Schools, flying clubs and small workshops run courses in which each student builds and flies a small camera drone indoors. They need a ducted frame for a 2-inch FPV quadcopter, sold bare from a catalogue. The buyer adds motors, propellers, boards, camera and battery. Courses order by the dozen and break parts often, so a low price matters more than the last gram.

Beginners hit walls, floors and each other. A duct or a landing point must be replaceable with hand tools without scrapping the frame. The frame arrives assembled. It must hold together in the box before any motor is fitted, and those same parts must still come off undamaged. Rotor vibration must not loosen its fasteners. Use is dry and at room temperature.

| Item | Target or limit |
|---|---|
| Volume | 500 frames a year |
| Bare mass | 40 g at most |
| Overall size | 160 wide, 135 long, 50 high (mm) at most |
| Propeller | 50.8 mm; tips run 11 to 15.5 mm above the motor's base |
| Motor | up to 17 mm across; four M2 holes on a 9 mm circle; shaft clip below the base needs a 4.5 mm hole; comes with M2 × 8 screws |
| Boards | M2 patterns 20 × 20 and 16 × 16 mm; 20 mm clear height |
| Camera | 14 mm wide, one M2 screw in each side; tilt set between 10 and 40° |
| Battery | 50 g, held by a 15 mm strap |
| Thrust | 1.5 N from each rotor |
| Knock | 13 N (a 130 g craft stopped at 10 g) on a landing point, on the camera's surround, or on a duct's rim sideways or downward; nothing breaks and no duct touches its blades |

**Design reasoning**

**What loads the frame**

Flight is gentle: 1.5 N at each rotor, 6 N in all. The crash sets the sizes. The worst knock is 13 N downward on the outer rim of a duct, as when the craft lands upside down, because the rim adds the duct's radius to the arm's lever.

**Fitting four ducts and a camera into 160 × 135 × 50**

1. *Separate ducts on a flat plate.* One moulding with four rings would need a mould over 140 mm wide, and one cracked ring would scrap the frame. Instead, a routed plate carries four equal ducts. One small mould then makes 2,000 a year, and a broken duct is changed alone.

2. *Front rotors wider apart than the rear ones.* The front axes stand 83 mm apart and the rear ones 69.5 mm. With ducts 59.3 mm across, that leaves 23.7 mm between the front pair for a camera nose 21.8 mm wide. Two other places for the nose lose:
   - With the front pair also at 69.5 mm, the nose has to move ahead of the ducts, and the frame grows to about 140 mm long.
   - On top of the frame, a nose of the same height reaches about 69 mm.

   The rear gap of 10.2 mm only has to pass one standoff. Front and rear ducts clear each other by 2.6 mm.

3. *Two plates and three standoffs.* The 24 mm standoffs make the board bay. Two stand in front, 15 mm apart, and one on the tail. They are bought aluminium, 3.5 mm across, with M2 threads 6 mm deep at both ends. M2 × 6 screws engage 3.5 mm below and 4.5 mm above. A nylon patch locks them against vibration.

**Plates that are cheap and light**

4. *Glass-epoxy below, phenolic above.* Aluminium of the same thicknesses would add about 6.5 g (5.6 cm³ × 0.85 g/cm³ below and 1.3 cm³ × 1.3 g/cm³ above) and take the frame to 46 g, and it conducts under the boards. Carbon laminate is about four times as strong as phenolic, but costs more and conducts under the boards. I chose phenolic for the top plate for its price and accepted its lower strength and stiffness. In the bottom plate that would go too far: the downward knock on a duct brings the arm to 125 to 135 MPa, and phenolic bears roughly 130 MPa. So the bottom plate is glass-epoxy laminate (FR-4), which bears about 300 MPa along its weave. It costs more than phenolic and adds 2.5 g (5.6 cm³ × 0.45 g/cm³).

5. *Bottom plate 2.5 mm thick.* The critical section is the root of a rear arm, 6.4 mm wide and 24.4 mm from the rotor axis. Its section modulus is 6.4 × 2.5²/6 = 6.7 mm³.
   - Thrust: 1.5 × 24.4/6.7 = 5.5 MPa.
   - Landing on one foot: 13 × 24.4/6.7 = 47 MPa.
   - Down on the duct's rim: 13 × 54/6.7 = 105 MPa, before the rise at the blend.

   A 2 mm plate would see 164 MPa in the last case and about 200 MPa with that rise, too much for glass-epoxy loaded askew to its weave. A 3 mm plate would leave the M2 × 8 motor screws only 1.1 mm of thread.

6. *Top plate 1.5 mm thick.* With 6 N over the board centre, the moment is 6 × 24 × 38.4/62.4 = 89 N·mm. The section there has 12 mm of material left, so it sees 20 MPa. Two strap slots 16.7 mm long take the 15 mm strap.

**A ring that stays off the blades**

7. *Polycarbonate ducts, injection moulded.* Printed rings with a 1.1 mm wall would be weak across their layers. Polycarbonate is tough, and clear, so nicked blades show. The bore is 54.6 mm, which leaves 1.9 mm round the propeller.

8. *Stiffness from the lip and ribs.* The rim flares to 59.3 mm. Three slotted spokes, 9.3 mm wide, carry a 1.7 mm rib along each edge. The ribs start just outside a 17 mm motor. Between spokes the ring begins 14.2 mm above the arm, so the lowest 0.9 mm of the blades' sweep is open there.

**Holding duct, arm and foot together before the motor arrives**

9. *Keys instead of glue.* In use, the four motor screws clamp foot, arm and hub. Until then something else must hold them. Glue would spoil crash parts, and extra screws would crowd the motor's own. So each hub has two keys, 7.4 mm over both and 1.6 mm wide. They pass a keyway in the arm with 0.25 mm of play and enter a socket in the foot that is 0.1 mm tight. The keys also line up the screw holes. A pin through the centre hole pushes the foot off.

10. *Feet that clear the screw heads.* Hub, arm and foot are 2.3 + 2.5 + 1.6 = 6.4 mm thick, so the M2 × 8 screws reach 1.6 mm into the motor. The foot's cone stands 3.6 mm below the screws' seat, and a 2 mm head stays 1.6 mm off the floor.

**A nose that comes off for the camera**

11. *Two sleeves on the front standoffs.* The nose needs no screws of its own. Its sleeves are 23.6 mm high, so the 24 mm standoffs carry the top screws' force. Two small pads on each sleeve reach 24.2 mm and are crushed by the top plate, which stops rattle. Three crush ribs in each bore grip the standoff.

12. *Cheeks 14.2 mm apart.* The camera enters through the open floor, and its side screws draw the 1.5 mm cheeks in. Two lugs stand above the lens rim and keep it off the floor when the craft lies upside down.

13. *Printed PETG for nose and feet.* At 500 a year, a mould with side actions for the hollow nose does not pay. A foot weighs about 0.3 g and prints quickly, so it needs no mould either. A rubbery print would cushion better. PETG holds the cheek spacing and the socket's grip.

**Making**

- Plates: holes drilled, then slots, windows and outline routed from sheet in one set-up. On the bottom plate the board slots come before the window beside them, while full sheet still backs the 1.05 mm web. The glass-epoxy needs carbide cutters, and its dust must be drawn off.
- Ducts: two-plate mould parted at the lip, with 1° of draft on ring, spokes and ribs. A disc gate in the centre hole feeds the three spokes alike and is drilled out.
- Nose: printed standing on its sill, so the bores are upright. Supports come out through the floor. Behind 0.9 mm walls the two lugs are filled to only a fifth, which saves about 0.7 g (0.7 cm³ × 0.8 × 1.27 g/cm³).
- Feet: printed solid on the flat face, without support.
- Bought: three standoffs and six M2 × 6 socket screws.

**Assembly and service**

1. Screw the standoffs to the bottom plate from below.
2. Push the nose down over the front pair.
3. Set each duct with its keys in the keyway and one spoke over the arm.
4. Hold the hub and push the foot on from below.
5. Fit the top plate and its three screws, at about 0.15 N·m.

Motor leads later run inward along the arms, under the rings. To reach boards or camera, the user removes three screws and the top plate, and for the camera also lifts off the nose.

**Check against the brief**

- Mass, 40 g: to be weighed, with next to no margin. I budgeted 32 g; the pieces add up to 39.8 g (bottom plate 10.4, top plate 1.8, ducts 17.4, nose 5.7, feet 1.2, standoffs 1.5, screws 1.8). A nose printed solid would take the frame to 40.5 g, over the limit. Bottom sheet only 0.05 mm too thick adds 0.2 g and uses up the margin, so the body of that plate must be lightened before release.
- Size: met, at 142 × 121 × 43.5 mm.
- Motor, propeller and board patterns: met. The shaft clip has a 4.8 mm hole. Only 0.7 mm of plate is left between the paired 16 and 20 mm board holes.
- Board height, 20 mm: met, 24 mm.
- Camera tilt: laid out for 5 to 45°, to be tested with a camera.
- Battery and thrust: met for strength. Vibration of the arms, and whether the screws stay tight under it, are to be tested.
- 13 N on a foot: met by calculation, at about 60 MPa in the arm with the rise at the blend, a fifth of what glass-epoxy bears along its weave.
- 13 N sideways on a duct: to be tested. I estimate 1.7 mm of movement at mid-blade against a 1.9 mm gap, and contact just above 14 N. Play in the motor's screw holes takes 0.1 mm of the 0.2 mm left, before any moulding tolerance, so the bore must be widened or the lip stiffened first.
- 13 N downward on a duct: to be tested. With the rise at the blend I estimate 125 to 135 MPa in the arm. Glass-epoxy bears about 300 MPa along its weave, 300/135 = 2.2 times as much, but a rear arm lies askew to that weave, where it bears less. Please hold back the frame's release until a rear arm has survived this knock. How far the ring tilts toward its blades is also still to be worked out.
- 13 N on the nose: to be tested. PETG does not cushion, and the stress in the bows and sleeves has yet to be calculated.
- Replacing a duct or foot: met. The propeller and the four motor screws come off, and the motor then passes between two spokes, where a 20 mm circle is free, so its leads stay soldered.
- Holding in the box and removal by hand: to be tested. Each foot's push fit must keep it and its duct on the arm and still let go. The nose should slide with about 25 N, but a bore printed 0.2 mm small could need 85 N. That is too much for a fingertip grip, so the crush ribs must be lowered or every bore gauged.
- Dry use at room temperature: met by the materials themselves. PETG softens first, near 80 °C, and how warm a motor makes its foot is to be measured.
- Price: not costed. The duct's mould, the routing and the printing must be priced before release.

design.py (build123d, millimetres) builds the pieces and their assembly, and ends with product, the parts list, where each made piece names the folder of its shop programs. Its other words: bodies: what moves as one, the first standing still; joins: how the copies of a body hold; joints: a tree, each at 0 in the pose drawn; after: joints that move first; holds_by: the pair that keeps a setting, or hand, or load; order: each copy with the way it comes from, and how far; show: about six seconds of the product at work; comes_out: pulls right out; carries: the load of its use; yearly: how many are made in a year; spec: the ratings, loads, sizes and flows of such a product; tools: tool points with their payload.

FILE: design.py
"""A ducted frame for a 2-inch FPV quadcopter, sold bare. The nose points to -X; X = 0 is the middle of the board stack."""
import math

from build123d import *


# Heights
FOOT_HEIGHT = 5.2
BOTTOM_THICK = 2.5
TOP_THICK = 1.5
STANDOFF_LENGTH = 24
DECK = FOOT_HEIGHT + BOTTOM_THICK
ROOF = DECK + STANDOFF_LENGTH

# Rotor axes: x, y, the heading of the arm, and its width at the seat and at the body. The diagonal is the wheelbase, 98.
FRONT_ARM = (-27, 41.5, 100, 4.9, 7.4)
REAR_ARM = (34.5, 34.75, 54, 5.7, 6.5)
ARM_TAPER = (7, 27)  # how far from the rotor axis those two widths lie
ARM_LENGTH = 38  # to where it is lost in the body
ROTORS = [(x, side * y, side * heading) for x, y, heading, *_ in (FRONT_ARM, REAR_ARM) for side in (-1, 1)]

# Motor seat for 1104 to 1303 motors: 4 x M2 on a 9 mm circle, and room for the shaft's clip
MOTOR_CIRCLE = 9
MOTOR_BORE = 4.8
M2_HOLE = 2.2
M2_PRINTED_HOLE = 2.4  # printed holes come out up to 0.2 small
LOBE_RADIUS = 2.8
LOBE_BLEND = 2.5
# Two keys under each hub, either side of the bore, pass a keyway along the arm and are pushed into the foot. They centre and clock all three
KEY_SPAN, KEY_WIDTH, KEY_GRIP, KEY_LEAD_IN = 7.4, 1.6, 1.2, 0.3
KEY_PLAY, KEY_TIGHT, SOCKET_DEPTH = 0.25, 0.1, 1.4  # play in the arm's keyway, interference across the foot's socket
SOCKET_LENGTH = KEY_SPAN + 0.5  # the socket grips the keys' flanks and clears their ends even when printed small, so it does not bend them

# Stock round standoffs, M2 x 24 with a thread in each end, and their screws, ISO 4762 M2 x 6
FRONT_POST = (-24, 7.5)
REAR_POST_X = 38.4
POSTS = [(FRONT_POST[0], -FRONT_POST[1]), FRONT_POST, (REAR_POST_X, 0)]
STANDOFF_D = 3.5
STANDOFF_CHAMFER = 0.2
THREAD_D, THREAD_PITCH = 2, 0.4
THREAD_DEPTH, TAP_DRILL_DEPTH = 6, 7.5
TAP_DRILL_D, DRILL_POINT = THREAD_D - THREAD_PITCH, 118
SCREW_LENGTH = 6  # 3.5 engaged below and 4.5 above
HEAD_D, HEAD_HEIGHT, HEAD_EDGE, HEX_SIZE, HEX_DEPTH = 3.8, 2, 0.25, 1.5, 1.1

# Bottom plate. Outlines are the +Y half, as (x, y, corner radius).
BODY = [(-49.5, 0, 12), (-50.4, 5.6, 1.4), (-43.6, 9.9, 16), (-23, 9.9, 0), (-23, 14.3, 0), (-8.3, 14.3, 4), (-5.2, 11, 5), (5.2, 11, 5), (8.3, 14.3, 4),
        (17, 14.3, 0), (15, 5.7, 0), (35.8, 3.1, 2), (37, 3.6, 1), (39.6, 3.2, 1), (41.6, 1.2, 1)]
ARM_ROOTS = [(-25.7, 10, 3.5), (-18.7, 14.3, 5.5), (15.5, 14.3, 6.5), (18, 5.4, 3.2)]  # blends between arms and body
SEAT_ROOT = 2
BUMPER_WINDOW = [(-45.9, 0, 15), (-46.4, 4.5, 1.5), (-42.5, 6.1, 10), (-29.5, 6.1, 3), (-26, 3, 2)]
LEAD_WINDOW = [(11.3, 6.2, 3), (16.8, 6.2, 2)]
KEYHOLE_D, KEYHOLE_TIP_D, KEYHOLE_TIP_X, KEYHOLE_BLEND = 10, 6.2, -11, 8
STACK_PATTERNS = (20, 16)  # flight controller stacks, 20 x 20 and 16 x 16, M2
STACK_HOLE = 2.1
STACK_HOLES = [(i * side / 2, j * side / 2) for side in STACK_PATTERNS for i, j in ((1, 1), (-1, 1), (-1, -1), (1, -1))]
BOARD_SLOTS_X, BOARD_SLOT_LENGTH = (-17.3, 19.4), 3.1  # two short M2 slots on the centre line

# Top plate
TOP = [(-24, 9.9, 0), (-15.4, 9.9, 1.5), (-12.5, 12.6, 1), (9.2, 11.1, 1.5), (14.7, 5.2, 1.5), (39.4, 3, 1), (41.4, 1.1, 1)]
EAR_RADIUS, EAR_BLEND = 3.5, 2
NOTCH_X, NOTCH_RADIUS = -23.1, 5.5
STRAP_SLOT = [(-10.1, 8.4, 0.8), (6.6, 8.4, 0.8), (6.6, 10.2, 0.8), (-10.1, 11.2, 1.5)]
FRONT_WINDOW = [(-14.6, 1.3, 0.8), (-11.7, 4.6, 0.8), (-3.5, 3.9, 0.6), (-6.2, 0, 0.3)]
REAR_WINDOW = [(-3.1, 0, 0.6), (-0.4, 3.6, 0.6), (6.6, 3, 0.6), (8.1, 0, 0.8)]

# Duct, for a 50.8 mm propeller, whose tips run 13 to 18 above the arm and clear the bore by the tip gap.
# A 13 N knock on the lip moves the bore in by 1.7 at mid-blade between two spokes (1.8 at the top, where the gap is 2.0) and by 1.2 in line with one.
PROPELLER_D, TIP_GAP = 50.8, 1.9
DUCT_BORE = PROPELLER_D + 2 * TIP_GAP
DUCT_WALL = 1.1
DUCT_DRAFT = 1
DRAFT_SLOPE = math.tan(math.radians(DUCT_DRAFT))
DUCT_HEIGHT = 22
LIP_D, LIP_EDGE, LIP_LAND = 59.3, 1.4, 1.2
LIP_START, MOUTH_START = 18.6, 20.6  # where the flare begins, outside and inside
HUB_D, HUB_THICK, HUB_STEP, HUB_BLEND = 14.4, 2.3, 0.4, 1
EJECTOR_CIRCLE, EJECTOR_D, EJECTOR_DEPTH = 10, 3, 0.1  # four marks, sunk below the motor's seat
SPOKES, SPOKE_WIDTH, SPOKE_THICK, SPOKE_TIP_THICK = 3, 9.3, 2.2, 1.6
SPOKE_KNEE, SPOKE_RISE, KNEE_BLEND = 10, 6.8, 8
SPOKE_SLOT = (8.6, 22.6, 4.8)  # from, to, width
SKIRT_Z, SKIRT_WIDTH, RING_Z, SKIRT_RAMP, SKIRT_BLEND = 10.2, 21, 14.2, 1.9, 1.8
SPOKE_SLOPE = SPOKE_RISE / (DUCT_BORE / 2 + DUCT_WALL - SPOKE_KNEE)
TAB_BLEND = 0.8
# A rib runs along each edge of a spoke, from just outside a 17 mm motor, and rises as a gusset into the wall. Its crest, as (x, z, corner radius):
RIB = [(8, SPOKE_THICK, 0), (10, 3.9, 4), (18.6, 6.6, 8), (27.4, 11.6, 0)]
RIB_THICK, RIB_ROOT = 1.7, 0.25

# Foot
FOOT_PLATE, FOOT_EDGE = 1.6, 0.4
FOOT_CONE_D, FOOT_TIP_D, FOOT_TIP_BLEND, FOOT_RIDGE_BLEND = 9, 3.2, 1.4, 0.8
FOOT_SCALLOP_D = 4.4  # room for the heads of the buyer's M2 x 8 motor screws, which reach 1.6 into the motor

# Nose, in the bottom plate's x and y, with z = 0 on the deck
CAMERA_WIDTH = 14  # nano FPV camera, 14 mm, with an M2 screw in each side
CAMERA_SEAT = CAMERA_WIDTH + 0.2  # a push fit: the camera goes in through the open floor, and its screws draw the cheeks in
CHEEK_THICK = 1.5
CHEEK_PROUD = 0.2  # inside, over sill and bow, so that the camera bears on the cheeks alone
CHEEK_Y = (CAMERA_SEAT + CHEEK_THICK) / 2
NOSE_HEIGHT = STANDOFF_LENGTH - 0.4  # even a tall print leaves the screws' force to the standoffs
SLEEVE_D, SLEEVE_BLEND = 6.8, 2.5
SLEEVE_BORE = STANDOFF_D + 0.4
LEAD_IN = 0.4  # at the sleeves' lower mouths
# TPU grips by itself. The stiff print has three short vee ribs near the lower end of each bore, which the standoff crushes under a thumb's push,
# and two pads on each sleeve, which the top plate crushes with a third of a screw's force. Both are drawn as printed
CRUSH_RIBS, CRUSH_D, CRUSH_Z = 3, STANDOFF_D - 0.1, 3  # the print closes on the standoff by up to 0.2 more
CRUSH_CREST, CRUSH_BASE = (0.2, 0.4), (0.8, 1.4)  # wide, long
PAD_D, PAD_TOP = 1.2, STANDOFF_LENGTH + 0.2
# Ovals of the lens rim and of its opening, from the front inward: top (x, z), bottom (x, z), width. The front leans back 28 degrees.
RIM = [((-42.6, 26.5), (-54.2, 4.9), 15.8), ((-41.9, 27.2), (-53.9, 4), 16.9), ((-39.4, 26.5), (-52.4, 3), 17.4), ((-36.6, 24.4), (-50.4, 2.2), 16.8)]
CHIN = [((-42.4, 22), (-53.4, 2.6), 17.6), ((-41.5, 22.4), (-53.2, 1.6), 18.9), ((-40.2, 21.8), (-52.1, 0.7), 19.2), ((-39.4, 20.4), (-50.5, 0.6), 17.4)]  # the bead in which the bows meet under the rim
LENS_OPENING = [((-43.6, 25.5), (-53.8, 6.3), 13.4), ((-42.6, 24.6), (-52.6, 6.1), 12.8), ((-39.6, 23.6), (-50.2, 4.5), 13.6), ((-36, 23), (-47.6, 1.8), 14.2)]
SILL_WIDTH, SILL_HEIGHT, SILL_Z = 2.5, 4.2, 1.5
SILL_Y = (CAMERA_SEAT + SILL_WIDTH) / 2 + CHEEK_PROUD
SILL = [(FRONT_POST[0], SILL_Y), (-33, SILL_Y), (-41, SILL_Y), (-47.6, 6.6), (-50.6, 0)]
# The bow from sleeve to rim: x, z, its slope, the y of its flank, and how high it runs up toward the lug
BOW = [(-24.5, 21.3, 0, 10.5, 2), (-28, 21.4, 0, 10, 2.1), (-31.5, 21.4, 7, 9.6, 4.2), (-37, 19.9, 25, 9.5, 5.2), (-42.2, 16.4, 42, 9.5, 4.2), (-46.4, 12, 54, 9.5, 2.4), (-49.2, 7.8, 62, 8.5, 2)]
BOW_D, BOW_INSIDE = 3.8, CAMERA_SEAT / 2 + CHEEK_PROUD
CHEEK = [(FRONT_POST[0], 0, 0), (FRONT_POST[0], 22, 0), (-33, 21.5, 0), (-41, 17.5, 0), (-46, 11.6, 0), (-40.6, 3.4, 0), (-40.6, 0, 0)]
CAMERA_SLOT = (-38.2, 12.2, 6.2)  # x, z, length; set along it, the camera tilts from 5 to 45 degrees and is clamped by its own screws
LUG_GAP, LUG_SPAN, LUG_EDGE, LUG_BLEND = 4.5, 14.8, 0.7, 1
LUG = [(-28.3, 21.6, 0), (-28.3, 35.8, 5.2), (-36.8, 35.8, 3.8), (-42.6, 21.6, 0)]
BRIDGE = [(-28.5, 22, 1), (-28.5, 26.4, 1.5), (-33.8, 26.4, 1.5), (-33.8, 22, 1)]

BASE = (Align.CENTER, Align.CENTER, Align.MIN)


def nearest(sketch, x, y):
    return sketch.vertices().sort_by_distance((x, y, 0))[0]


def rounded(corners):
    """A polygon of (x, y, corner radius)."""
    with BuildSketch() as shape:
        with BuildLine():
            Polyline(*[(x, y) for x, y, _ in corners], close=True)
        make_face()
        for x, y, radius in corners:
            if radius:
                fillet(nearest(shape, x, y), radius)
    face = shape.face()
    return face if face.normal_at().Z > 0 else -face


def symmetric(half):
    """The whole outline, from its +Y half."""
    return rounded(half + [(x, -y, radius) for x, y, radius in reversed(half) if y])


def motor_holes():
    return PolarLocations(MOTOR_CIRCLE / 2, 4, start_angle=45)


def motor_seat():
    """Four lobes round the motor screws."""
    with BuildSketch() as seat:
        side = MOTOR_CIRCLE / math.sqrt(2)
        reach = side / 2 + math.sqrt((LOBE_RADIUS + LOBE_BLEND) ** 2 - (side / 2) ** 2)
        lobe, hollow = Vector(side / 2, side / 2), Vector(reach, 0)
        touch = lobe + (hollow - lobe).normalized() * LOBE_RADIUS
        with BuildLine():
            for quarter in range(0, 360, 90):
                a, b, c = (Vector(x, y).rotate(Axis.Z, quarter) for x, y in ((touch.X, -touch.Y), (touch.X, touch.Y), (touch.Y, touch.X)))
                RadiusArc(a, b, LOBE_BLEND)
                RadiusArc(b, c, -LOBE_RADIUS)
        make_face()
    return seat.sketch


def key_outline(oversize=0):
    """What lies round a duct's two keys."""
    with BuildSketch() as outline:
        SlotOverall(KEY_SPAN + oversize, KEY_WIDTH + oversize)
    return outline.sketch


def make_bottom_plate():
    seat, keyway = motor_seat(), key_outline(KEY_PLAY)
    with BuildPart() as plate:
        with BuildSketch() as outline:
            add(symmetric(BODY))
            necks = []
            for x, y, heading, narrow, wide in (FRONT_ARM, REAR_ARM):
                near, far = ARM_TAPER
                half = lambda s: (narrow + (wide - narrow) * (s - near) / (far - near)) / 2
                for side in (-1, 1):
                    place = Location((x, side * y), side * heading)
                    with Locations(place):
                        add(symmetric([(-s, half(s), 0) for s in (ARM_LENGTH, 0)]))
                        add(seat)
                    necks += [(place * Pos(1 - near, k * half(near))).position for k in (-1, 1)]
            for neck in necks:
                fillet(nearest(outline, neck.X, neck.Y), SEAT_ROOT)
            for x, y, radius in ARM_ROOTS:
                fillet([nearest(outline, x, y), nearest(outline, x, -y)], radius)
        extrude(amount=BOTTOM_THICK)
        with BuildSketch() as keyhole:
            Circle(KEYHOLE_D / 2)
            with Locations((KEYHOLE_TIP_X, 0)):
                Circle(KEYHOLE_TIP_D / 2)
            big, small = KEYHOLE_D / 2 + KEYHOLE_BLEND, KEYHOLE_TIP_D / 2 + KEYHOLE_BLEND
            waist_x = (big**2 - small**2 + KEYHOLE_TIP_X**2) / (2 * KEYHOLE_TIP_X)
            blend, tip = Vector(waist_x, math.sqrt(big**2 - waist_x**2)), Vector(KEYHOLE_TIP_X, 0)
            a, b = blend * (KEYHOLE_D / 2 / big), tip + (blend - tip) * (KEYHOLE_TIP_D / 2 / small)
            with BuildLine():
                RadiusArc(a, b, KEYHOLE_BLEND)
                Line(b, (b.X, -b.Y))
                RadiusArc((b.X, -b.Y), (a.X, -a.Y), KEYHOLE_BLEND)
                Line((a.X, -a.Y), a)
            make_face()
        extrude(amount=BOTTOM_THICK, mode=Mode.SUBTRACT)
        with BuildSketch():
            add([symmetric(BUMPER_WINDOW), symmetric(LEAD_WINDOW)])
            with Locations(*[(x, 0) for x in BOARD_SLOTS_X]):
                SlotOverall(BOARD_SLOT_LENGTH, STACK_HOLE)
            with Locations(*STACK_HOLES):
                Circle(STACK_HOLE / 2)
            with Locations(*POSTS):
                Circle(M2_HOLE / 2)
            with Locations(*[Location((x, y), heading) for x, y, heading in ROTORS]):
                Circle(MOTOR_BORE / 2)
                add(keyway)
                with motor_holes():
                    Circle(M2_HOLE / 2)
        extrude(amount=BOTTOM_THICK, mode=Mode.SUBTRACT)
    return plate.part


def make_top_plate():
    with BuildPart() as plate:
        with BuildSketch() as outline:
            ear_x, ear_y = FRONT_POST
            add(symmetric([(ear_x - EAR_RADIUS / 2, ear_y, 0)] + TOP))
            with Locations(*POSTS[:2]):
                Circle(EAR_RADIUS)
            with Locations((NOTCH_X - NOTCH_RADIUS, 0)):
                Circle(NOTCH_RADIUS, mode=Mode.SUBTRACT)
            fillet([nearest(outline, ear_x - EAR_RADIUS / 2, side * (ear_y - EAR_RADIUS)) for side in (-1, 1)], EAR_BLEND)
            fillet([nearest(outline, ear_x + EAR_RADIUS, side * TOP[0][1]) for side in (-1, 1)], EAR_BLEND)
        extrude(amount=TOP_THICK)
        with BuildSketch():
            add(rounded(STRAP_SLOT))
            mirror(about=Plane.XZ)
            add([symmetric(FRONT_WINDOW), symmetric(REAR_WINDOW)])
            with Locations(*POSTS):
                Circle(M2_HOLE / 2)
        extrude(amount=TOP_THICK, mode=Mode.SUBTRACT)
    return plate.part


def bore_radius(z):
    """The duct's bore, which opens upward by its draft."""
    return DUCT_BORE / 2 + (z - RING_Z) * DRAFT_SLOPE


def duct_section():
    """Hub, spoke, wall and bell mouth, as (radius, z)."""
    inner, outer = bore_radius, lambda z: bore_radius(z) + DUCT_WALL
    lip_under, lip_inside = (LIP_D / 2 - LIP_EDGE * DRAFT_SLOPE, DUCT_HEIGHT - LIP_EDGE), (LIP_D / 2 - LIP_LAND, DUCT_HEIGHT)
    corner_z = SPOKE_RISE + SPOKE_TIP_THICK - SPOKE_SLOPE * DUCT_WALL
    hub_foot = (HUB_D / 2 + HUB_STEP / 4, SPOKE_THICK)
    with BuildSketch() as section:
        with BuildLine():
            Polyline((outer(LIP_START), LIP_START), (outer(SPOKE_RISE), SPOKE_RISE), (SPOKE_KNEE, 0), (0, 0), (0, HUB_THICK), (HUB_D / 2 - HUB_STEP, HUB_THICK),
                     hub_foot, (SPOKE_KNEE, SPOKE_THICK), (inner(corner_z), corner_z), (inner(MOUTH_START), MOUTH_START))
            up = (DRAFT_SLOPE, 1)
            TangentArc((outer(LIP_START), LIP_START), lip_under, tangent=up)
            TangentArc((inner(MOUTH_START), MOUTH_START), lip_inside, tangent=up)
            Polyline(lip_under, (LIP_D / 2, DUCT_HEIGHT), lip_inside)
        make_face()
        fillet([nearest(section, SPOKE_KNEE, z) for z in (0, SPOKE_THICK)], KNEE_BLEND)
        fillet([nearest(section, inner(corner_z), corner_z), nearest(section, *hub_foot)], DUCT_WALL / 2)
    return section.sketch


def spoke_side(z):
    """Half the width of a spoke, which narrows downward by its draft."""
    return SPOKE_WIDTH / 2 - (SKIRT_Z - z) * DRAFT_SLOPE


def rib_inside(z):
    return spoke_side(0) - RIB_THICK + z * DRAFT_SLOPE


def duct_window():
    """What is open between the spoke on +X and the next, from the hub up to the ring's stepped edge."""
    side, far = SPOKE_WIDTH / 2, LIP_D
    edge = [(spoke_side(-1), -1, 0), (side, SKIRT_Z, TAB_BLEND), (SKIRT_WIDTH / 2, SKIRT_Z, SKIRT_BLEND),
            (SKIRT_WIDTH / 2 + SKIRT_RAMP, RING_Z, SKIRT_BLEND), (far, RING_Z, 0), (far, -1, 0)]
    with BuildPart() as window:
        with BuildSketch(Plane.YZ):
            add(rounded(edge))
        extrude(amount=far)
        middle = Plane.XZ.rotated((0, 0, 180 / SPOKES))
        split(bisect_by=middle)
        mirror(about=middle)
        Cylinder(HUB_D / 2, 2 * DUCT_HEIGHT, mode=Mode.SUBTRACT)
        corner = Vector(math.sqrt((HUB_D / 2) ** 2 - side**2), side, HUB_THICK)
        fillet([window.edges().sort_by_distance(point)[0] for point in (corner, Vector(corner.X, -side, HUB_THICK).rotate(Axis.Z, 360 / SPOKES))], HUB_BLEND)
    return window.part


def rib_profile():
    """From a rib's crest down into the spoke."""
    sunk = SPOKE_TIP_THICK / 2
    return rounded([(RIB[0][0], sunk, 0), *RIB, (RIB[-1][0], SPOKE_RISE + sunk, 0), (SPOKE_KNEE, sunk, 0)])


def duct_ribs():
    """The two ribs of the spoke on +X, flush with its sides."""
    with BuildPart() as ribs:
        with BuildSketch(Plane.XZ):
            add(rib_profile())
        extrude(amount=SPOKE_WIDTH, both=True)
        with BuildSketch(Plane.YZ):
            add(rounded([(rib_inside(0), 0, 0), (spoke_side(0), 0, 0), (spoke_side(RING_Z), RING_Z, 0), (rib_inside(RING_Z), RING_Z, 0)]))
            mirror(about=Plane.YZ)
        extrude(amount=LIP_D, mode=Mode.INTERSECT)
    return ribs.part


def duct_keys():
    with BuildPart() as keys:
        with BuildSketch():
            add(key_outline())
        extrude(amount=-(BOTTOM_THICK + KEY_GRIP))
        chamfer(keys.edges().group_by(Axis.Z)[0], KEY_LEAD_IN)
    return keys.part


def make_duct():
    window, pair, keys = duct_window(), duct_ribs(), duct_keys()
    with BuildPart() as duct:
        with BuildSketch(Plane.XZ):
            add(duct_section())
        revolve(axis=Axis.Z)
        with PolarLocations(0, SPOKES):
            add(window, mode=Mode.SUBTRACT)
            shell = duct.part
            ribs = add(pair)
        in_channel = lambda edge: any(abs(edge.center().rotate(Axis.Z, turn).Y) < rib_inside(RING_Z) for turn in range(0, 360, 360 // SPOKES))
        fillet(new_edges(shell, ribs, combined=duct.part).filter_by(in_channel), RIB_ROOT)
        add(keys)
        with BuildSketch():
            start, end, width = SPOKE_SLOT
            with PolarLocations((start + end) / 2, SPOKES):
                SlotOverall(end - start, width)
            Circle(MOTOR_BORE / 2)
            with motor_holes():
                Circle(M2_HOLE / 2)
        extrude(amount=SKIRT_Z, both=True, mode=Mode.SUBTRACT)
        with BuildSketch(Plane.XY.offset(HUB_THICK)):
            with PolarLocations(EJECTOR_CIRCLE / 2, 4):
                Circle(EJECTOR_D / 2)
        extrude(amount=-EJECTOR_DEPTH, mode=Mode.SUBTRACT)
    return duct.part


def make_foot():
    seat = motor_seat()
    with BuildPart() as foot:
        with BuildSketch(Plane.XZ):
            add(rounded([(0, FOOT_PLATE, 0), (FOOT_CONE_D / 2, FOOT_PLATE, 0), (FOOT_TIP_D / 2, FOOT_HEIGHT, FOOT_TIP_BLEND), (0, FOOT_HEIGHT, 0)]))
        revolve(axis=Axis.Z)
        with motor_holes():
            Cylinder(FOOT_SCALLOP_D / 2, FOOT_HEIGHT, align=BASE, mode=Mode.SUBTRACT)
        fillet(foot.edges().filter_by(GeomType.BSPLINE), FOOT_RIDGE_BLEND)
        with BuildSketch():
            add(seat)
            with motor_holes():
                Circle(M2_PRINTED_HOLE / 2, mode=Mode.SUBTRACT)
        extrude(amount=FOOT_PLATE)
        rim = [edge for edge in foot.edges().filter_by_position(Axis.Z, FOOT_PLATE - 0.01, FOOT_PLATE + 0.01).filter_by(GeomType.CIRCLE) if round(edge.radius, 2) in (LOBE_RADIUS, LOBE_BLEND)]
        fillet(rim, FOOT_EDGE)
        with BuildSketch():
            SlotOverall(SOCKET_LENGTH, KEY_WIDTH - KEY_TIGHT)
        extrude(amount=SOCKET_DEPTH, mode=Mode.SUBTRACT)
    return foot.part


def oval_loft(rows):
    with BuildPart() as body:
        for (top_x, top_z), (bottom_x, bottom_z), width in rows:
            top, bottom = Vector(top_x, 0, top_z), Vector(bottom_x, 0, bottom_z)
            with BuildSketch(Plane((top + bottom) / 2, x_dir=top - bottom, z_dir=Vector(0, 1, 0).cross(top - bottom))):
                SlotOverall((top - bottom).length, width)
        loft()
    return body.part


def nose_sill():
    """The oval bar that lies on the bumper, clear of the camera's way in."""
    with BuildPart() as sill:
        with BuildLine():
            path = Spline(*[(x, y, SILL_Z) for x, y in SILL + [(x, -y) for x, y in SILL[-2::-1]]], tangents=[(-1, 0, 0), (1, 0, 0)])
        with BuildSketch(Plane(path @ 0, x_dir=(0, 0, -1), z_dir=path % 0)):
            Ellipse(SILL_HEIGHT / 2, SILL_WIDTH / 2)
        sweep()
    return sill.part


def nose_bow():
    """The bar over a cheek: round below, and drawn up into the lug above."""
    radius = BOW_D / 2
    with BuildPart() as bow:
        for x, z, slope, flank, rise in BOW:
            lean = math.radians(slope)
            with BuildSketch(Plane((x, 0, z), x_dir=(0, 1, 0), z_dir=(math.cos(lean), 0, math.sin(lean)))):
                with BuildLine():
                    shoulder = (flank - 0.4 * radius, 0.7 * radius)
                    Spline((BOW_INSIDE, -radius), (flank - 0.4 * radius, -0.75 * radius), (flank, 0), shoulder, (BOW_INSIDE + 0.7, 0.35 * radius + 0.6 * rise), (BOW_INSIDE, rise))
                    Line((BOW_INSIDE, rise), (BOW_INSIDE, -radius))
                make_face()
        loft()
    return bow.part


def nose_lug():
    with BuildPart() as lug:
        with BuildSketch(Plane.XZ.offset(-LUG_GAP / 2)):
            add(rounded(LUG))
        extrude(amount=(LUG_SPAN - LUG_GAP) / 2, dir=(0, 1, 0))
        crown = [edge for edge in lug.edges() if edge.center().Z > NOSE_HEIGHT and abs((edge % 0).Y) < 0.5]
        fillet(crown, LUG_EDGE)
    return lug.part


def nose_brow():
    """The lens rim, and the two lugs that are blended into it."""
    lug, rim = nose_lug(), oval_loft(RIM)
    with BuildPart() as brow:
        add(lug)
        mirror(about=Plane.XZ)
        lugs = brow.part
        add(rim)
        front = new_edges(lugs, rim, combined=brow.part).sort_by(Axis.X)[:8]
        fillet(front, LUG_BLEND)
    return brow.part


def nose_sleeve():
    """The tube round a standoff, which runs out into the cheek."""
    post, reach = Vector(FRONT_POST), SLEEVE_D / 2 + SLEEVE_BLEND
    with BuildPart() as sleeve:
        with BuildSketch():
            with BuildLine():
                touches, tails = [], []
                for side in (-1, 1):
                    tail_y = CHEEK_Y + side * CHEEK_THICK / 4
                    across = tail_y + side * SLEEVE_BLEND - post.Y
                    blend = Vector(-math.sqrt(reach**2 - across**2), across)
                    touches.append(post + blend * (SLEEVE_D / 2 / reach))
                    tails.append(Vector(post.X + blend.X, tail_y))
                    RadiusArc(touches[-1], tails[-1], side * SLEEVE_BLEND)
                ThreePointArc(touches[0], post + Vector(SLEEVE_D / 2, 0), touches[1])
                Line(*tails)
            make_face()
        extrude(amount=NOSE_HEIGHT, dir=(0, 0, 1))
    return sleeve.part


def crush_rib():
    """A vee rib on the front wall of a sleeve's bore, with a ramp at each end."""
    with BuildPart() as rib:
        for diameter, size in ((CRUSH_D, CRUSH_CREST), (SLEEVE_BORE, CRUSH_BASE)):
            with BuildSketch(Plane.YZ.offset(-diameter / 2)):
                Rectangle(*size)
        loft()
    return rib.part


def make_nose():
    rib = crush_rib()
    with BuildPart() as side:
        add([nose_bow(), nose_sleeve()])
        with BuildSketch(Plane.XZ.offset(-CAMERA_SEAT / 2)):
            add(rounded(CHEEK))
            with Locations(CAMERA_SLOT[:2]):
                SlotOverall(CAMERA_SLOT[2], M2_PRINTED_HOLE, mode=Mode.SUBTRACT)
        extrude(amount=CHEEK_THICK, dir=(0, 1, 0))
    with BuildPart() as nose:
        add(side.part)
        mirror(about=Plane.XZ)
        add([nose_brow(), oval_loft(CHIN), nose_sill()])
        with BuildSketch(Plane.XZ):
            add(rounded(BRIDGE))
        extrude(amount=LUG_GAP / 2 + 1, both=True)
        add(oval_loft(LENS_OPENING), mode=Mode.SUBTRACT)
        with Locations(*POSTS[:2]):
            Cylinder(SLEEVE_BORE / 2, NOSE_HEIGHT, align=BASE, mode=Mode.SUBTRACT)
            Cone(SLEEVE_BORE / 2 + LEAD_IN, SLEEVE_BORE / 2, LEAD_IN, align=BASE, mode=Mode.SUBTRACT)
        with Locations(*[(x, y, CRUSH_Z) for x, y in POSTS[:2]]), PolarLocations(0, CRUSH_RIBS):
            add(rib)
        with BuildSketch(Plane.XY.offset(NOSE_HEIGHT)):
            with Locations(*POSTS[:2]), PolarLocations((SLEEVE_D + SLEEVE_BORE) / 4, 2):
                Circle(PAD_D / 2)
        extrude(amount=PAD_TOP - NOSE_HEIGHT)
        split(bisect_by=Plane.XY)
    return nose.part


def make_standoff():
    with BuildPart() as standoff:
        Cylinder(STANDOFF_D / 2, STANDOFF_LENGTH, align=BASE)
        chamfer(standoff.edges().filter_by(GeomType.CIRCLE), STANDOFF_CHAMFER)
        point = TAP_DRILL_D / 2 / math.tan(math.radians(DRILL_POINT / 2))
        with BuildSketch(Plane.XZ):
            hole = [(0, 0), (THREAD_D / 2, 0), (THREAD_D / 2, THREAD_DEPTH), (TAP_DRILL_D / 2, THREAD_DEPTH), (TAP_DRILL_D / 2, TAP_DRILL_DEPTH), (0, TAP_DRILL_DEPTH + point)]
            Polygon(*hole, align=None)
            Polygon(*[(r, STANDOFF_LENGTH - z) for r, z in reversed(hole)], align=None)
        revolve(axis=Axis.Z, mode=Mode.SUBTRACT)
    return standoff.part


def make_screw():
    with BuildPart() as screw:
        Cylinder(HEAD_D / 2, HEAD_HEIGHT, align=BASE)
        fillet(screw.edges().sort_by(Axis.Z)[-1], HEAD_EDGE)
        with BuildSketch(Plane.XY.offset(HEAD_HEIGHT)):
            RegularPolygon(HEX_SIZE / 2, 6, major_radius=False)
        extrude(amount=-HEX_DEPTH, mode=Mode.SUBTRACT)
        with BuildSketch():
            Circle(THREAD_D / 2)
        extrude(amount=-SCREW_LENGTH)
        chamfer(screw.edges().sort_by(Axis.Z)[0], HEAD_EDGE)
    return screw.part


if __name__ == "__main__":
    bottom_plate, top_plate, duct, foot = make_bottom_plate(), make_top_plate(), make_duct(), make_foot()
    nose, standoff, screw = make_nose(), make_standoff(), make_screw()
    assembly = Compound(children=[
        Location((0, 0, FOOT_HEIGHT)) * bottom_plate,  # Bottom plate-1
        Location((0, 0, ROOF)) * top_plate,  # Top plate-1
        Location((0, 0, DECK)) * nose,  # Nose-1
        *[Location((x, y, DECK), heading + 180) * duct for x, y, heading in ROTORS],  # Duct
        *[Location((x, y, FOOT_HEIGHT), heading) * Rot(180, 0, 0) * foot for x, y, heading in ROTORS],  # Foot
        *[Location((x, y, DECK)) * standoff for x, y in POSTS],  # Standoff
        *[Location((x, y, FOOT_HEIGHT), (180, 0, 0)) * screw for x, y in POSTS],  # Screw
        *[Location((x, y, ROOF + TOP_THICK)) * screw for x, y in POSTS],  # Screw
    ])

# The frame is sold without motors, boards, camera or leads, so it has no drives and no cables; the four rotor axes are its motor seats.
# All that moves is what the builder takes off to reach the board bay and the camera's seat: three screws, the top plate and the nose.
TOP_SCREWS = {"left screw": "Screw-4", "right screw": "Screw-5", "tail screw": "Screw-6"}
NOSE_LIFT = STANDOFF_LENGTH + 1
PLATE_LIFT = NOSE_LIFT + 3
UNSCREWED = 360 * (PLATE_LIFT + 2) / THREAD_PITCH
SCREWS_OUT = {name: UNSCREWED for name in TOP_SCREWS}
FRAME_GRAMS = 40
BATTERY_KG, THRUST = 0.05, 1.5
BATTERY_SEAT = [0, 0, ROOF + TOP_THICK]
KNOCK = 13  # newtons: a finished craft of 130 g stopped at 10 g


def lip_knock(rotor, turn, down=False):
    """The knock on a duct's lip, so many degrees round from the spoke over the arm: toward the hub, or downward as in a landing upside down."""
    x, y, heading = ROTORS[rotor]
    inward = Vector(1, 0).rotate(Axis.Z, heading + turn)
    return {"on": f"Duct-{rotor + 1}", "newtons": KNOCK, "way": [0, 0, -1] if down else list(inward), "at": list(Vector(x, y, DECK + DUCT_HEIGHT) - inward * LIP_D / 2)}


product = {
    "name": "2-inch ducted FPV quadcopter frame",
    "yearly": 500,
    "pieces": {
        "Bottom plate": {"folder": "bottom_plate", "material": "FR-4 laminate", "finish": "#5c5860 plastic"},
        "Top plate": {"folder": "top_plate", "material": "phenolic laminate", "finish": "#5c5860 plastic"},
        "Duct": {"folder": "duct", "material": "PC", "finish": "clear"},
        "Nose": {"folder": "nose", "material": "PETG", "finish": "#f5222a plastic"},
        "Foot": {"folder": "foot", "material": "PETG", "finish": "black plastic"},
        "Standoff": {"bought": f"round standoff M{THREAD_D} x {STANDOFF_LENGTH}, {STANDOFF_D} across, female both ends", "material": "aluminium 6061-T6", "finish": "#e01e28 anodised", "grams": 0.5,
                     "threads": [{"male": False, "d": THREAD_D, "pitch": THREAD_PITCH, "from": [0, 0, end], "to": [0, 0, abs(end - THREAD_DEPTH)]} for end in (0, STANDOFF_LENGTH)]},
        # The screws are bought with a nylon locking patch against the rotors' vibration, and tightened to 0.15 N m; the patch is not drawn
        "Screw": {"bought": f"ISO4762 M{THREAD_D}x{SCREW_LENGTH}", "finish": "blackened steel"},
    },
    "bodies": {"frame": ["Bottom plate-1"], "top plate": ["Top plate-1"], "nose": ["Nose-1"], **{name: [copy] for name, copy in TOP_SCREWS.items()}},
    # In use the buyer's four motor screws clamp foot, arm and duct. Until then the foot's push fit on the duct's keys keeps both on the arm, and a fingernail parts them
    "joins": [[f"Duct-{k + 1}", f"Foot-{k + 1}", "press"] for k in range(len(ROTORS))],
    "joints": [
        *[{"name": name, "type": "screw", "on": "frame", "moves": name, "at": [x, y, ROOF], "axis": [0, 0, 1], "pitch": THREAD_PITCH, "range": [0, UNSCREWED], "comes_out": True}
          for name, (x, y) in zip(TOP_SCREWS, POSTS)],
        {"name": "top plate off", "type": "slide", "on": "frame", "moves": "top plate", "at": BATTERY_SEAT, "axis": [0, 0, 1], "range": [0, PLATE_LIFT], "comes_out": True, "after": SCREWS_OUT},
        {"name": "nose off", "type": "slide", "on": "frame", "moves": "nose", "at": [*FRONT_POST, DECK], "axis": [0, 0, 1], "range": [0, NOSE_LIFT], "comes_out": True,
         "holds_by": ["Nose-1", "Standoff-2"], "after": {**SCREWS_OUT, "top plate off": PLATE_LIFT}},
    ],
    "order": [
        {"put": ["Bottom plate-1"]},
        {"put": ["Standoff-1", "Standoff-2", "Standoff-3"], "from": [0, 0, 1], "travel": 10},
        {"put": ["Screw-1", "Screw-2", "Screw-3"], "from": [0, 0, -1], "travel": 15},
        {"put": ["Nose-1"], "from": [0, 0, 1], "travel": 30},
        {"put": ["Duct-1", "Duct-2", "Duct-3", "Duct-4"], "from": [0, 0, 1], "travel": 40},
        {"put": ["Foot-1", "Foot-2", "Foot-3", "Foot-4"], "from": [0, 0, -1], "travel": 10},
        {"put": ["Top plate-1"], "from": [0, 0, 1], "travel": 20},
        {"put": list(TOP_SCREWS.values()), "from": [0, 0, 1], "travel": 15},
    ],
    "show": [
        {"move": SCREWS_OUT, "seconds": 1.2},
        {"move": {"top plate off": PLATE_LIFT}, "seconds": 0.9},
        {"move": {"nose off": NOSE_LIFT}, "seconds": 0.9},
        {"move": {"nose off": 0}, "seconds": 0.9},
        {"move": {"top plate off": 0}, "seconds": 0.9},
        {"move": dict.fromkeys(TOP_SCREWS, 0), "seconds": 1.2},
    ],
    "tools": [{"on": "Top plate-1", "at": BATTERY_SEAT, "payload_kg": BATTERY_KG}],
    "carries": [{"on": ["Top plate-1"], "newtons": len(ROTORS) * THRUST}],  # the battery, under all that the rotors give
    "spec": {
        "grams": FRAME_GRAMS,
        "size": [122, 140, None],
        "mates": [["Bottom plate-1", f"PCD {MOTOR_CIRCLE}"], ["Duct-1", f"PCD {MOTOR_CIRCLE}"], *[["Bottom plate-1", f"holes {side}"] for side in STACK_PATTERNS]],
        "loads": [
            *[{"on": "Bottom plate-1", "newtons": THRUST, "way": [0, 0, 1], "at": [x, y, DECK]} for x, y, _ in ROTORS],
            *[{"on": f"Foot-{k + 1}", "newtons": KNOCK, "way": [0, 0, 1], "at": [*ROTORS[k][:2], 0]} for k in (0, 2)],
            lip_knock(0, 120), lip_knock(1, 180), lip_knock(2, 120, down=True), lip_knock(3, 180, down=True),  # in line with a spoke, and midway between two
            {"on": "Nose-1", "newtons": KNOCK, "way": [1, 0, 0], "at": [RIM[0][1][0], 0, DECK + RIM[0][1][1]]},
        ],
    },
}
